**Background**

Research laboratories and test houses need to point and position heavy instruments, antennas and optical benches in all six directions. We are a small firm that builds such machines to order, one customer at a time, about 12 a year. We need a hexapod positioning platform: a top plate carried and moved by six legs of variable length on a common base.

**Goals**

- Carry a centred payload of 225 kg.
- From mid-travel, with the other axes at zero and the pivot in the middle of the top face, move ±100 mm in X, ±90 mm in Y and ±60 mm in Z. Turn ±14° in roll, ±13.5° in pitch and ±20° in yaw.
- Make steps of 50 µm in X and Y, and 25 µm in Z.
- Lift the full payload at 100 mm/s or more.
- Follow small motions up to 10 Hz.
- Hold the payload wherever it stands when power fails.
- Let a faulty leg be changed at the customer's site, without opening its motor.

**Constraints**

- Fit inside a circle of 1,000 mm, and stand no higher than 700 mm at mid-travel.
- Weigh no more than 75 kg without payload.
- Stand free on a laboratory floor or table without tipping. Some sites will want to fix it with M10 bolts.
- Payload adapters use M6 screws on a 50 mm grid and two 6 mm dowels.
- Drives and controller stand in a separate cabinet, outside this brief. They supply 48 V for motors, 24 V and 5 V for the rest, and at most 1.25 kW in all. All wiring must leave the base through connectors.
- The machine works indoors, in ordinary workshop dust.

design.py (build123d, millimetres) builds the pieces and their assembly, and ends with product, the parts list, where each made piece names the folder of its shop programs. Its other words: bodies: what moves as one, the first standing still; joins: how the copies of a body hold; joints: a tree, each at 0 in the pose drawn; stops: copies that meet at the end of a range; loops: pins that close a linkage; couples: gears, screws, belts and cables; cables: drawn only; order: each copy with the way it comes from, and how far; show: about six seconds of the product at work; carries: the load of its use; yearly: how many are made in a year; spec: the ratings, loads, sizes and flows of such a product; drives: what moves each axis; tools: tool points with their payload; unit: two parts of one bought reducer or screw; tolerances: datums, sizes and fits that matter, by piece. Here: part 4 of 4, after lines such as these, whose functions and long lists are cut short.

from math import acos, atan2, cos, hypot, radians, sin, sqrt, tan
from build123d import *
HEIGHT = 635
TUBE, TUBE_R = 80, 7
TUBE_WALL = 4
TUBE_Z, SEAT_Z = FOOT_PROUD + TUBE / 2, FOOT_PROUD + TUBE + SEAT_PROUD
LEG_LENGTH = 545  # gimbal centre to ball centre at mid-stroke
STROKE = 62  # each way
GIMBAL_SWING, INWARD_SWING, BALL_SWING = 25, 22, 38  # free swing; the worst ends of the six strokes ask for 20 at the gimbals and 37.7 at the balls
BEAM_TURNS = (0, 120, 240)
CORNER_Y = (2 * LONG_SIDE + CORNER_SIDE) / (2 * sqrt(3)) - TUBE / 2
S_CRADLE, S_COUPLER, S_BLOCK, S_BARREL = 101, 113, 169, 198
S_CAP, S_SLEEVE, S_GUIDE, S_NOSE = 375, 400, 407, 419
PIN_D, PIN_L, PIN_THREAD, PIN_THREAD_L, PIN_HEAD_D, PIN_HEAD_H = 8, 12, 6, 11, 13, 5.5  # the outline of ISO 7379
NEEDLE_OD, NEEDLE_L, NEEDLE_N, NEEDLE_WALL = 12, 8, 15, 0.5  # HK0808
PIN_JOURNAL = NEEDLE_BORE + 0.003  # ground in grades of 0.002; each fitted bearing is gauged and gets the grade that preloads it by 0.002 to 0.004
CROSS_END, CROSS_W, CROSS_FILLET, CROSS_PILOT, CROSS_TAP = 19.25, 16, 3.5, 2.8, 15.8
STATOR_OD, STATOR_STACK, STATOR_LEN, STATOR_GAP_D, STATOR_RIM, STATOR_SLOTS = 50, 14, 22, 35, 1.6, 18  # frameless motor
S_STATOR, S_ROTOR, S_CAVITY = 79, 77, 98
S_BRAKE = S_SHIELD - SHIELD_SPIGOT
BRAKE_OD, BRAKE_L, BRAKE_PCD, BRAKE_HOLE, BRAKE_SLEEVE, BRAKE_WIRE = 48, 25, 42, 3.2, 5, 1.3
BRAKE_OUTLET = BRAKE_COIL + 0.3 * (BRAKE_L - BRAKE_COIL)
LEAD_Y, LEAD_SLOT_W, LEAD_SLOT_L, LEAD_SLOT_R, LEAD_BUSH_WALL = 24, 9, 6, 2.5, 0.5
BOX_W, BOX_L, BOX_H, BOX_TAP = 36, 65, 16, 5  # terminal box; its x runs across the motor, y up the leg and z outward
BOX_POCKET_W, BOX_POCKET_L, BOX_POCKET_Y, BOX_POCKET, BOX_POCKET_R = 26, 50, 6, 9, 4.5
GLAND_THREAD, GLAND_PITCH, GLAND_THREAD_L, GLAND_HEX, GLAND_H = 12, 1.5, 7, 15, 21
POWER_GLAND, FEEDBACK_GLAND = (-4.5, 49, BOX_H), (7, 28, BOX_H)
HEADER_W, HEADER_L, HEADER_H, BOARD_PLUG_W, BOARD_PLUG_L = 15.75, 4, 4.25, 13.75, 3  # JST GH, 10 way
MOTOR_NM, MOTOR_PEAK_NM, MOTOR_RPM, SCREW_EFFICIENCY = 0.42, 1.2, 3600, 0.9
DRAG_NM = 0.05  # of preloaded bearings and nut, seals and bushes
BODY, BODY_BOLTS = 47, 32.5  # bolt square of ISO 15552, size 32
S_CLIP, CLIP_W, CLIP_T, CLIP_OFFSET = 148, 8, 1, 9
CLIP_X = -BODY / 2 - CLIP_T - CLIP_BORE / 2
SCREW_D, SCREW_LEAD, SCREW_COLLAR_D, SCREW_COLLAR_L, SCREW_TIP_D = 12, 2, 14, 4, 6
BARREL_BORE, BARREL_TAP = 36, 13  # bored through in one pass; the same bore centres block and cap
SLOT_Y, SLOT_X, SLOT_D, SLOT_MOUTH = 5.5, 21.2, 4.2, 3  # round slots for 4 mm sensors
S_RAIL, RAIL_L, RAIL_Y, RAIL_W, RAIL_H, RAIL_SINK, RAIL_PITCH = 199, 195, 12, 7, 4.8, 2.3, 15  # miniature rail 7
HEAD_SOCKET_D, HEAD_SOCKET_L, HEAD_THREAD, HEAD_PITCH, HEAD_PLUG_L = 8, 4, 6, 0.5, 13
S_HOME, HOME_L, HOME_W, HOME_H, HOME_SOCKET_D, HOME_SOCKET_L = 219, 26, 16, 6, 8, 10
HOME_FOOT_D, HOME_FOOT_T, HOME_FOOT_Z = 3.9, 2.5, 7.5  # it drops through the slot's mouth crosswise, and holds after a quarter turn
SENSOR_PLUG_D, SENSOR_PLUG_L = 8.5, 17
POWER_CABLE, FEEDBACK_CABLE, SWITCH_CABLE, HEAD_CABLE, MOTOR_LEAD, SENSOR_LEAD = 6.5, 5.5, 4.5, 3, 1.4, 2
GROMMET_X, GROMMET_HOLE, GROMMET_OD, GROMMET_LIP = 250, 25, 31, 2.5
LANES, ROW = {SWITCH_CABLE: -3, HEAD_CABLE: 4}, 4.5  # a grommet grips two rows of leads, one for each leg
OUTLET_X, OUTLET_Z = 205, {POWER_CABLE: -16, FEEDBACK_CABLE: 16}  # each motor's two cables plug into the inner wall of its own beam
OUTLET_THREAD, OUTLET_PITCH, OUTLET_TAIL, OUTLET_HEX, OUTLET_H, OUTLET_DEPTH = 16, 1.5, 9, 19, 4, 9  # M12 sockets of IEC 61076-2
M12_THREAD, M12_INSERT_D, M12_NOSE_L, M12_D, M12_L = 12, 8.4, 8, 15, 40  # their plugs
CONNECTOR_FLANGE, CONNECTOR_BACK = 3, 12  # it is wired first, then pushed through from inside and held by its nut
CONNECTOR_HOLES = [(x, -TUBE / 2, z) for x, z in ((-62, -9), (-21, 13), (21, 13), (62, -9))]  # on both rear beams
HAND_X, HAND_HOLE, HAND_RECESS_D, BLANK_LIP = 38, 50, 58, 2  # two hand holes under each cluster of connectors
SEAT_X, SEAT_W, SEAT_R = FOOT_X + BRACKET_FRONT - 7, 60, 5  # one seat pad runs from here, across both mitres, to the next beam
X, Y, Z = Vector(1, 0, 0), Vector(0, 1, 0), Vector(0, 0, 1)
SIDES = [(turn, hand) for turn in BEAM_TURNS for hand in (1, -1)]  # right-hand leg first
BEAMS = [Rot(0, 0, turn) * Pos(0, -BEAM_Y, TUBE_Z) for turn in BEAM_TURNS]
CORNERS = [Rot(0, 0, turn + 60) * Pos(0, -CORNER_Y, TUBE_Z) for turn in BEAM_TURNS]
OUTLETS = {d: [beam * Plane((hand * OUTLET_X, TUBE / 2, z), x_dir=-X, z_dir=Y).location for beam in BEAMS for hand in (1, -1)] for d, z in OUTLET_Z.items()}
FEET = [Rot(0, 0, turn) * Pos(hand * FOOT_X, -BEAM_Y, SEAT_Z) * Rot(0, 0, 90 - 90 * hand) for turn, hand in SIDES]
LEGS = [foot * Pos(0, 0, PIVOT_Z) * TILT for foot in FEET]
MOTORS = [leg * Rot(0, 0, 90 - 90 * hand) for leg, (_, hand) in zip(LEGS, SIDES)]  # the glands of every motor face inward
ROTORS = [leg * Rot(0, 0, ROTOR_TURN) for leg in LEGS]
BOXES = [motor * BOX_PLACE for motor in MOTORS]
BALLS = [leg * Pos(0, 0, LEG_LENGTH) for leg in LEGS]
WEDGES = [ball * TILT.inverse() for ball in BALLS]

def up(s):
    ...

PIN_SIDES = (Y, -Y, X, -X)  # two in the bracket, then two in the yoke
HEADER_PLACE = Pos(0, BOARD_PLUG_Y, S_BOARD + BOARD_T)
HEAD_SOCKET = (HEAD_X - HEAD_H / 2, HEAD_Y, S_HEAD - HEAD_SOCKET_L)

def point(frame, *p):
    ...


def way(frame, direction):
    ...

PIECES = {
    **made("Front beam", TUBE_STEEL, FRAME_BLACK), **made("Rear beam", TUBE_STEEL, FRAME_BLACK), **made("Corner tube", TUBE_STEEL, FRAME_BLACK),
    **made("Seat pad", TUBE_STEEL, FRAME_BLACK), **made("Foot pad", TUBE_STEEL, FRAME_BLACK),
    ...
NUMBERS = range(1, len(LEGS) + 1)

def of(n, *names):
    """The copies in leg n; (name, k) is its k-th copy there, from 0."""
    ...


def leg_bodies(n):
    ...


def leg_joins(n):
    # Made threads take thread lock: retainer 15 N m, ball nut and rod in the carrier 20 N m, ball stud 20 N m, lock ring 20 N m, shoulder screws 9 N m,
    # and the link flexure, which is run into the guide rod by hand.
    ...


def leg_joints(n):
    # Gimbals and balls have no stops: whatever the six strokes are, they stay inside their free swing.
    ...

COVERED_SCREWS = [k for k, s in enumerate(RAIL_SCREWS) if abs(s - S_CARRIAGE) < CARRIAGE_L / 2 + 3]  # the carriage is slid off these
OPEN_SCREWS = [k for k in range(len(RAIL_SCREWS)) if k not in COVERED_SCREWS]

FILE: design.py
def leg_steps(n):
    """Builds one leg aside, pins it in its bracket, and runs it out into its block under the top plate, which a fixture holds.

    The feedback cable is plugged to the board in the open, before the board goes into the cover; the terminal box then slides up its two cables and is closed at the bench.
    A leg is changed whole, with the top plate propped: four screwed plugs, the cable clip, four housing screws and two shoulder screws.
    """
    leg, rotor, box, foot = LEGS[n - 1], ROTORS[n - 1], BOXES[n - 1], FEET[n - 1]

    def put(side, travel, *names, frame=leg):
        return {"put": of(n, *names), "from": way(frame, side), "travel": travel}

    def first(*names):
        return {"put": of(n, *names)}

    def group(name, *steps):
        return {"group": f"{name} {n}", "steps": list(steps)}

    def fit(name, side, travel, frame=leg):
        return {"put": [f"@{name} {n}"], "from": way(frame, side), "travel": travel}

    def route(copies, *moves):
        return {"put": copies, "path": [way(leg, move) for move in moves]}

    def bearing(kind, k):
        return (f"{kind} bearing inner ring", k), (f"{kind} bearing outer ring", k)

    def needles(k):
        return ("Needle bearing cup", k), ("Needle bearing cage", k)

    retracted = {copy: way(leg, Z * -45) for copy in leg_bodies(n)[f"rod {n}"] if copy not in of(n, "Ball stud", "Head plug")}
    outward = Y * -100 * SIDES[n - 1][1]
    quarter_turn = {"at": point(leg, BODY / 2, SLOT_Y, S_HOME + HOME_FOOT_Z), "axis": way(leg, X), "angle": 90}
    return [
        group("rotor", first("Motor shaft"), put(-Z, 65, "Motor rotor"), put(Z, 45, *bearing("Motor", 0)), put(-Z, 42, *bearing("Motor", 1)), put(-Y, 5, "Brake key", ("Coupling key", 0), frame=rotor)),
        group("board", first("Encoder board"), put(Z, 6, "Board socket", "Board plug")),
        group("cover", first("Motor cover"), fit("board", Z, 38), put(Z, 42, "Board screw")),
        group("box", first("Terminal box"), put(Z, 10, "Cable gland", frame=box), put(-Z, 5, "Box gasket", frame=box)),
        group("coupling", first("Coupling"), put(X, 20, "Coupling screw", frame=rotor)),
        group("motor", first("Motor housing"), put(-Z, 30, "Motor stator", "Motor windings"), fit("rotor", -Z, 76), put(-Z, 36, "Wave washer"), put(-Z, 42, "End shield"),
              put(-Z, 10, "Lead bush"), put(-Z, 32, "Brake body", "Brake plate", "Brake disc"), put(-Z, 36, "Brake screw"), put(-Z, 6, "Magnet holder"), put(-Z, 6, "Encoder magnet"),
              fit("cover", -Z, 35), put(-Z, 58, "Motor tie screw"), fit("box", Z, 15, box), put(Z, 24, "Box screw", frame=box), fit("coupling", Z, 15)),
        group("piston", first("Nut carrier"), put(Z, 44, "Carrier magnet"), put(Z, 40, "Wear band"), put(X, 6, "Grease nipple")),
        group("barrel", first("Barrel"), put(-X, 6, "Breather")),
        group("cap", first("Front cap"), put(Z, 26, "Rod bush"), put(Z, 10, "Rod wiper"), put(-Z, 5, ("Bumper", 1))),
        group("guide", first("Guide plate"), put(Z, 15, "Guide bush")),
        group("cross", first("Gimbal cross"), *[put(side, 4, (name, k)) for k, side in enumerate(PIN_SIDES) for name in ("Gimbal shim", "Thrust washer")]),
        group("gimbal", first("Yoke"), put(X, 10, *needles(2)), put(-X, 10, *needles(3)), fit("cross", -Z, 22), put(X, 26, ("Shoulder screw", 2)), put(-X, 26, ("Shoulder screw", 3))),
        group("reader", first("Head carrier"), put(-Y, 10, "Encoder read head"), put(-Y, 20, "Head screw")),
        group("link", first("Guide rod"), put(-Z, 24, "Link flexure")),
        group("ball joint", first("Ball housing"), put(Z, 96, "Ball stud"), put(Z, 18, "Seat shim"), put(Z, 18, "Ball seat"), put(Z, 8, "Lock ring")),
        group("leg", first("Bearing block"), put(Z, 32, *bearing("Thrust", 0)), put(Z, 24, *bearing("Thrust", 1)), put(Z, 16, "Bearing retainer"), put(Z, 5, ("Bumper", 0)),
              put(Z, 62, "Ball screw", "Ball nut"), put(-Z, 26, "Lock nut"), put(-Y, 5, ("Coupling key", 1), frame=rotor),
              fit("piston", Z, 114), put(Z, 14, "Tip bush"), put(-X, 12, "Tip clip"), put(Z, 80, "Thrust rod"),
              fit("barrel", Z, 300), fit("cap", Z, 128), put(Z, 10, "Spacer sleeve"), fit("guide", Z, 92), put(Z, 58, "Upper body screw"),
              put(-Z, 24, "Coupling housing"), put(-Z, 100, "Lower body screw"), put(-Z, 5, "Cradle plate"), fit("motor", -Z, 65),
              route(of(n, ("Motor screw", 0, 1)), Z * -31, Y * 12), route(of(n, ("Motor screw", 2, 3)), Z * -31, Y * -12),
              put(-Y, 12, "Access plug"), put(X, 5, "Rating plate"), {**put(X, 8, "Home switch"), "turn": quarter_turn}, put(X, 8, "Barrel grease plug"),
              put(X, 5, ("Cheek", 0)), fit("gimbal", -X, 10), put(X, 14, ("Cheek screw", *range(5))), put(-X, 5, ("Cheek", 1)), put(-X, 14, ("Cheek screw", *range(5, 10))),
              put(-X, 25, "Scale bar"), put(-X, 14, "Bar screw"), put(-X, 5, "Scale tape", "Limit magnet"), put(-X, 10, "Miniature rail", "Rail carriage"),
              put(-X, 10, ("Rail screw", *OPEN_SCREWS)), {**put(-X, 10, ("Rail screw", *COVERED_SCREWS)), "aside": {of(n, "Rail carriage")[0]: way(leg, Z * 2 * RAIL_PITCH)}},
              put(-X, 5, "Rail stop sleeve"), put(-X, 14, "Rail stop screw"),
              fit("reader", -X, 12), put(-X, 10, "Carriage screw"), fit("link", Z, 120), put(-X, 8, "Link screw"), put(Z, 12, "Tip clamp"), put(-Y, 18, "Pinch screw")),
        group("bracket", first("Gimbal bracket"), put(Y, 10, *needles(0)), put(-Y, 10, *needles(1)), put(-Z, 8, "Bracket dowel", frame=foot)),
        fit("bracket", Z, 8, foot), put(Z, 40, "Heel screw", "Toe screw", frame=foot),
        fit("leg", Z, 25, foot), put(Y, 26, ("Shoulder screw", 0)), put(-Y, 26, ("Shoulder screw", 1)),
        {**route([f"@ball joint {n}"], Z * -12, outward), "aside": retracted}, route(of(n, "Housing screw"), Z * -24, outward),
        put(Z, 12, "Motor plug", "Feedback plug", frame=OUTLETS[POWER_CABLE][n - 1]), put(X, 8, "Switch plug"), put(-Z, 6, "Head plug"), put(-X, 5, "Cable clip"), put(-X, 12, "Clip screw"),
    ]


def top_steps():
    """The blocks are dowelled and screwed to the plate on the bench."""
    blocks = [{"group": f"block {n}", "steps": [{"put": of(n, "Angle block")}, {"put": of(n, "Block dowel"), "from": list(Z), "travel": 8},
                                                {"put": of(n, "Ball grease plug"), "from": way(WEDGES[n - 1], Y), "travel": 10}]} for n in NUMBERS]
    return [*blocks, {"group": "top", "steps": [{"put": ["Top plate-1"]}, *[{"put": [f"@block {n}"], "from": list(-Z), "travel": 8} for n in NUMBERS],
                                                {"put": [copy for n in NUMBERS for copy in of(n, "Top screw")], "from": list(Z), "travel": 25}]},
            {"put": ["@top"], "from": list(Z), "travel": 10}]


FRAME_TUBES = ["Front beam-1", "Corner tube-1", "Rear beam-1", "Corner tube-2", "Rear beam-2", "Corner tube-3"]  # round the base
CONNECTORS = [[f"Power connector-{b + 1}", *[f"Signal connector-{3 * b + k}" for k in (1, 2, 3)]] for b in (0, 1)]
BASE_JOINS = [*[[a, b, "weld"] for a, b in zip(FRAME_TUBES, FRAME_TUBES[1:] + FRAME_TUBES[:1])],  # MIG butt welds, ground flush
              *[[f"Seat pad-{k + 1}", FRAME_TUBES[(2 * k + j) % 6], "weld"] for k in range(3) for j in range(3)],  # MIG fillets all round, milled down with the pads
              *[[f"Foot pad-{k}", f"Corner tube-{k}", "weld"] for k in (1, 2, 3)],
              *[[f"Grommet-{k + 1}", f"Rear beam-{k // 2 + 1}", "snap"] for k in range(4)],
              *[[f"Hand hole plug-{k + 1}", f"Rear beam-{k // 2 + 1}", "snap"] for k in range(4)],
              *[[f"Anchor hole plug-{k}", f"Seat pad-{k}", "snap"] for k in (1, 2, 3)],
              *[[f"Nameplate-{k}", f"Corner tube-{k}", "glue"] for k in (1, 2, 3)]]


def connector_steps(b):
    """With the frame turned over, each wired connector goes in by the nearer hand hole and out through the wall."""
    beam, inward = BEAMS[b + 1], TUBE / 2 + 2
    return [*[{"put": [copy], "path": [way(beam, move) for move in (Y * inward, X * (HAND_X * x / abs(x) - x), Z * -TUBE)]} for copy, (x, _, _) in zip(CONNECTORS[b], CONNECTOR_HOLES)],
            {"put": [f"Power connector nut-{b + 1}", *[f"Connector nut-{3 * b + k}" for k in (1, 2, 3)], f"Earth screw-{b + 1}"], "from": way(beam, -Y), "travel": 24},
            {"put": [f"Grommet-{2 * b + 1}", f"Grommet-{2 * b + 2}"], "from": way(beam, Y), "travel": 10},
            {"put": [f"Hand hole plug-{2 * b + 1}", f"Hand hole plug-{2 * b + 2}"], "from": list(-Z), "travel": 10}]


BASE_STEPS = [
    {"group": "frame", "steps": [
        {"put": ["Front beam-1", "Rear beam-1", "Rear beam-2"]},
        *[{"put": [f"Corner tube-{k + 1}"], "from": way(corner, -Y), "travel": 20} for k, corner in enumerate(CORNERS)],
        {"put": [f"Foot pad-{k}" for k in (1, 2, 3)], "from": list(-Z), "travel": 15},
        {"put": [f"Seat pad-{k}" for k in (1, 2, 3)], "from": list(Z), "travel": 15},  # the frame is then stress relieved at 600 C, machined and coated
        *[{"put": [f"Nameplate-{k + 1}"], "from": way(corner, -Y), "travel": 5} for k, corner in enumerate(CORNERS)],
        # The sockets are screwed in first; their leads are then drawn to the hand holes, and crimped for the connectors.
        *[{"put": of(n, "Motor socket", "Feedback socket"), "from": way(outlet, Z), "travel": 12} for n, outlet in zip(NUMBERS, OUTLETS[POWER_CABLE])],
        *connector_steps(0), *connector_steps(1),
        {"put": [f"Anchor hole plug-{k}" for k in (1, 2, 3)], "from": list(Z), "travel": 14}]},
    {"put": ["@frame"]},
]

# ---------------------------------------------------------------- cables
# The drives, supplies, fuses and stop circuit stand in a cabinet of their own (230 V, 200 W standing, 1.25 kW peak); the cables end at the base's connectors.
#   48 V bus, six servo drives: each motor 4.4 A rated, 12.6 A for a second; three cores of 0.75 mm2 in its screened power cable, on contacts of 16 A at the leg.
#     One power connector serves three legs: nine phases and three screens on its twelve pins of 30 A, the brakes on its six small ones.
#   24 V supply, 3 A: each brake 0.33 A from its drive's brake output, halved once it has let go, by two cores of the power cable;
#     home switch 20 mA, to the drive's home input by the yellow lead.
#   5 V from each drive, 0.3 A: motor encoder board 0.1 A by the feedback cable, read head 0.12 A by its own; RS-422 to the drive's two encoder inputs.
#     The read head's limit signal goes to the drive's limit input. One signal connector a leg: 10 + 8 + 4 cores and the screens on 23 of its 26 contacts.
#     Each drive compares the scale with the motor's encoder, and stops all six legs if they differ by 0.2 mm; each of the two has its own software limits.
#   The connectors' shells and the earth screws earth the base and the screens.
#   Each motor keeps its two cables, whose screwed M12 plugs (L-coded, 16 A, for motor and brake; A-coded for the encoder) go into sockets in the beam below it.
#     The leads of home switch and read head stay with the base, and unplug at the leg. Nothing inside the motor is opened to change a leg.
#   The stop button at the cabinet takes the torque off all six drives on two channels and drops the brakes.
BLACK_JACKET, YELLOW_JACKET = "black rubber", "#e0cc30 rubber"
ENTRIES = {1: (1, -1, 1), 4: (1, -1, 2), 3: (1, 1, 3), 6: (2, -1, 1), 5: (2, 1, 2), 2: (2, 1, 3)}  # leg: beam, its end, signal connector
# Free loops: across the leg's corner toward its neighbour, inward from the corner tube's middle, and height.
SWITCH_LOOPS = {1: [(-76, 36, 326), (-50, 52, 288), (-34, 72, 250), (-20, 92, 205)], 2: [(-76, 24, 339), (-46, -12, 312), (-28, -24, 258), (-16, 12, 172)],
                3: [(-76, 30, 334), (-48, 24, 296), (-24, 42, 246), (-14, 72, 218)], 4: [(-76, 30, 332), (-56, 27, 288), (-34, 38, 234), (-18, 60, 196)],
                5: [(-76, 26, 334), (-62, 6, 292), (-48, -4, 236), (-16, 6, 194)], 6: [(-76, 30, 334), (-48, 24, 296), (-24, 42, 246), (-10, 66, 216)]}
MOTOR_LOOPS = {POWER_CABLE: [(-6, 124, 180), (-6, 172, 152), (-6, 192, 104), (-13, 172, 48)],  # long enough to bend on six diameters or more at all ends of the strokes
               FEEDBACK_CABLE: [(-6, 122, 158), (-6, 166, 138), (-7, 180, 100), (-20, 166, 66)]}
CROSSING = {SWITCH_CABLE: [(14, 84, 156)], HEAD_CABLE: [(-4, 104, 208), (18, 116, 192)]}
STAGGER = {SWITCH_CABLE: 12, HEAD_CABLE: 4}  # the right leg's leads cross so much higher, the left leg's so much lower
RETURNING = {SWITCH_CABLE: [(-32, 96, 184)], HEAD_CABLE: [(-32, 110, 210), (-32, 110, 152)]}
DROPS = {SWITCH_CABLE: 24, HEAD_CABLE: 33}  # so far in front of its grommet each lead comes down
RUNS = {POWER_CABLE: 8, FEEDBACK_CABLE: 0.5, SWITCH_CABLE: -6, HEAD_CABLE: -11.5}  # inside the tubes, inward from their middle
LEVELS = {POWER_CABLE: -26, FEEDBACK_CABLE: -13}  # at which a front leg's motor cables pass under the others


def path(*stations):
    """A station is a body, a point and, where that is fixed, a heading; elsewhere the cable runs on smoothly."""
    points, through = [Vector(station[1]) for station in stations], []
    for k, (body, at, *heading) in enumerate(stations):
        ahead = Vector(heading[0]) if heading else (points[k] - points[k - 1]).normalized() + (points[k + 1] - points[k]).normalized()
        through.append([body, at, list(ahead.normalized())])
    return through


def cable(d, finish, through):
    return {"d": d, "finish": finish, "through": through}


def leg_cables(n):
    (turn, hand), leg, motor, box, cylinder = SIDES[n - 1], LEGS[n - 1], MOTORS[n - 1], BOXES[n - 1], f"cylinder {n}"
    number, end, signal = ENTRIES[n]
    beam, corner = BEAMS[number], Rot(0, 0, turn + 60 * hand) * Pos(0, -CORNER_Y, 0)
    own_beam = BEAM_TURNS[number] == turn
    row = 1 if own_beam else -1

    def on(frame, body, at, *heading):
        return body, point(frame, *at), *[way(frame, Vector(h)) for h in heading]

    def free(body, places, stagger=0):
        return [on(corner, body, (hand * across, inward, z + stagger)) for across, inward, z in places]

    def to_connector(d):
        """The last stretch inside the rear beam."""
        x, _, z = CONNECTOR_HOLES[0 if d == POWER_CABLE else signal]
        aside, lower = (4, 4) if d == POWER_CABLE else (-RUNS[d] - 4.6, 0)
        x, z, back = x + end * aside, z + 6 * row - lower, CONNECTOR_BACK - TUBE / 2
        return [on(beam, "base", (x + end * (RUNS[d] - back), RUNS[d], z), X * -end), on(beam, "base", (x, back, z), -Y)]

    def by_grommet(d):
        """Down in front of the beam, in by its grommet and along the tube."""
        wall, inner, entry, run = TUBE / 2 + GROMMET_LIP, TUBE / 2 - TUBE_WALL - GROMMET_LIP, end * (GROMMET_X + LANES[d]), RUNS[d]
        drop, places = (DROPS[d], RETURNING[d]) if own_beam else (DROPS[d] + 18, CROSSING[d])
        return [*free("base", places, 0 if own_beam else STAGGER[d] * hand), on(beam, "base", (entry, wall + drop, drop + ROW * row), -Z),
                on(beam, "base", (entry, wall, ROW * row), -Y), on(beam, "base", (entry, inner, ROW * row), -Y), on(beam, "base", (entry - end * (inner - run), run, ROW * row), X * -end),
                *to_connector(d)]

    def from_gland(d, x, y, _):
        """A free loop from the terminal box to its plug."""
        return cable(d, BLACK_JACKET, path(on(box, cylinder, (x, y, BOX_POCKET), Z), on(box, cylinder, (x, y, BOX_H + GLAND_H), Z), *free("base", MOTOR_LOOPS[d]),
                                           on(OUTLETS[d][n - 1], "base", (0, 0, OUTLET_H + M12_L), -Z)))

    def from_socket(d):
        """On inside the tubes; from the front beam it goes round the corner, clear of the anchor bolt."""
        home, tail, z = BEAMS[BEAM_TURNS.index(turn)], TUBE / 2 - OUTLET_TAIL, OUTLET_Z[d]
        start, lane, level = on(home, "base", (hand * OUTLET_X, tail, z), -Y), -TUBE / 4, LEVELS[d]
        if own_beam:
            return cable(d, BLACK_JACKET, path(start, on(home, "base", (hand * (OUTLET_X - tail + RUNS[d]), RUNS[d], z), X * -hand), *to_connector(d)))
        return cable(d, BLACK_JACKET, path(start, on(home, "base", (hand * (OUTLET_X + tail - lane), lane, z), X * hand), on(home, "base", (hand * SEAT_X, lane, z), X * hand),
                                           on(corner, "base", (0, lane, TUBE_Z + z), X * hand), on(beam, "base", (end * SEAT_X, lane, level), X * -end),
                                           on(beam, "base", (end * (OUTLET_X - TUBE / 2), RUNS[d], level), X * -end), *to_connector(d)))

    def to_gland(k):
        """Each lead is crimped to its core of the power cable, in a sleeve that lies in the box's pocket; the splices are not drawn"""
        x, y, _ = POWER_GLAND
        return [on(box, cylinder, (2.2 * (2 - k) - 2, y - 12, BOX_POCKET / 2), Y), on(box, cylinder, (x + 1.2 * (2 - k), y - 0.8 + 1.2 * (k % 2), BOX_POCKET), Z)]

    loop, bend = SWITCH_LOOPS[n], S_BRAKE - BRAKE_OUTLET
    switch = path(on(leg, cylinder, (BODY / 2 + HOME_H + HOME_SOCKET_L + SENSOR_PLUG_L, 0, S_HOME), X), *free(cylinder, loop), *by_grommet(SWITCH_CABLE))
    head = path(on(leg * up(-HEAD_PLUG_L), f"rod {n}", HEAD_SOCKET, -Z), on(leg, cylinder, (-94, -18 * hand, S_CLIP + 24)), on(leg, cylinder, (-84, -28 * hand, S_CLIP - 14)),
                on(leg, cylinder, (-48, -30 * hand, S_CLIP - 2), (1, 0, 0.2)),
                on(leg, cylinder, (CLIP_X, -8 * hand, S_CLIP), Y * hand), on(leg, cylinder, (CLIP_X, 21 * hand, S_CLIP), Y * hand), on(leg, cylinder, (-4, 42 * hand, S_CLIP - 3)), *by_grommet(HEAD_CABLE))
    phases = [path(on(motor, cylinder, (x, LEAD_Y - 2, S_STATOR - (STATOR_LEN - STATOR_STACK) / 2), -Z), on(motor, cylinder, (x, LEAD_Y + 1.3, S_BRAKE), -Z),
                   on(motor, cylinder, (x + 4, LEAD_Y + 1, bend + 4), -Z), on(motor, cylinder, (x + 4, LEAD_Y + 5, bend), Y), *to_gland(k)) for k, x in enumerate((-1.6, 0, 1.6), 2)]
    brake = [path(on(motor, cylinder, (x, BRAKE_OD / 2 - 3, bend), Y), on(motor, cylinder, (x - 1, LEAD_Y + 4, bend), Y), *to_gland(k)) for k, x in enumerate((-0.7, 0.7))]
    encoder = path(on(box, cylinder, (*FEEDBACK_GLAND[:2], BOX_POCKET), -Z), on(box, cylinder, (FEEDBACK_GLAND[0], FEEDBACK_GLAND[1] - 7, 2), -Y),
                   on(motor * HEADER_PLACE, cylinder, (0, BOARD_PLUG_L, HEADER_H / 2), -Y))
    return [from_gland(POWER_CABLE, *POWER_GLAND), from_gland(FEEDBACK_CABLE, *FEEDBACK_GLAND), from_socket(POWER_CABLE), from_socket(FEEDBACK_CABLE),
            cable(SWITCH_CABLE, YELLOW_JACKET, switch[:len(loop) + 1]), cable(SWITCH_CABLE, BLACK_JACKET, switch[len(loop):]),
            cable(HEAD_CABLE, BLACK_JACKET, head), *[cable(MOTOR_LEAD, "blue plastic", lead) for lead in phases],
            *[cable(BRAKE_WIRE, "red plastic", lead) for lead in brake], cable(SENSOR_LEAD, "grey plastic", encoder)]


CABLES = [one for n in NUMBERS for one in leg_cables(n)]


# ---------------------------------------------------------------- the product
def strokes(x=0, y=0, z=0, roll=0, pitch=0, yaw=0):
    """What each leg must travel for this pose of the top face."""
    pose = Pos(x, y, HEIGHT + z) * Rot(roll, pitch, yaw) * Pos(0, 0, -HEIGHT)
    return {f"stroke {n}": round(((pose * ball).position - leg.position).length - LEG_LENGTH, 2) for n, leg, ball in zip(NUMBERS, LEGS, BALLS)}


PAYLOAD_KG = 225
NEWTONS_A_NM = radians(360) * SCREW_EFFICIENCY / (SCREW_LEAD / 1000)
SHOW = [dict(z=60), dict(z=-60), dict(x=100), dict(y=-90), dict(roll=14), dict(pitch=13.5), dict(yaw=20), dict()]

product = {
    "name": "Hexapod positioning platform",
    "yearly": 12,  # built to order: an estimate
    "pieces": PIECES,
    "bodies": {"base": FRAME_TUBES,
               "platform": ["Top plate-1", *[copy for n in NUMBERS for copy in of(n, "Angle block", "Block dowel", "Top screw", "Ball grease plug", "Ball housing", "Seat shim", "Ball seat", "Lock ring", "Housing screw")]],
               **{name: copies for n in NUMBERS for name, copies in leg_bodies(n).items()}},
    "joins": [*BASE_JOINS, *[join for n in NUMBERS for join in leg_joins(n)]],
    "joints": [*[joint for n in NUMBERS for joint in leg_joints(n)],
               {"name": "ball 1", "type": "ball", "on": "rod 1", "moves": "platform", "at": point(BALLS[0], 0, 0, 0), "axis": way(BALLS[0], Z), "range": [-BALL_SWING, BALL_SWING]}],
    "loops": [{"between": [f"rod {n}", "platform"], "type": "ball", "at": point(BALLS[n - 1], 0, 0, 0), "axis": way(BALLS[n - 1], Z)} for n in NUMBERS[1:]],
    "couples": [{"follows": f"screw {n}", "drive": f"stroke {n}", "ratio": -360 / SCREW_LEAD, "between": of(n, "Ball screw", "Ball nut"), "unit": True} for n in NUMBERS],
    "stops": [{"joint": f"stroke {n}", "at": end, "between": of(n, "Nut carrier", ("Bumper", k))} for n in NUMBERS for k, end in enumerate((-STROKE, STROKE))],
    "drives": [{"joint": f"stroke {n}", "by": of(n, "Motor stator", "Motor rotor"), "rated": round((MOTOR_NM - DRAG_NM) * NEWTONS_A_NM), "peak": round((MOTOR_PEAK_NM - DRAG_NM) * NEWTONS_A_NM),
                "speed": MOTOR_RPM / 60 * SCREW_LEAD, "brake": True} for n in NUMBERS],
    "tools": [{"on": "Top plate-1", "at": [0, 0, HEIGHT], "payload_kg": PAYLOAD_KG}],
    "carries": [{"on": ["Top plate-1"], "newtons": round(PAYLOAD_KG * 9.81)}],
    "tolerances": {"Barrel": {"features": [{"at": [0, 0, (S_CAP - S_BARREL) / 2], "d": BARREL_BORE, "size": "H8"}]},
                   "Gimbal cross": {"features": [{"at": list(side * (CROSS_END - CROSS_PILOT / 2)), "d": PIN_D, "size": "H7", "position": 0.03} for side in PIN_SIDES]},
                   "Shoulder screw": {"features": [{"at": [0, 0, PIN_L - NEEDLE_L / 2], "d": PIN_JOURNAL, "size": "js5", "ra": 0.2}]}},
    "cables": CABLES,
    "order": [*BASE_STEPS, *top_steps(), *[step for n in NUMBERS for step in leg_steps(n)]],
    "show": [{"move": strokes(**pose), "seconds": 1} for pose in SHOW],
    "spec": {"size": [None, None, HEIGHT], "grams": 60000,
             "volts": 48, "watts": 1250},
}
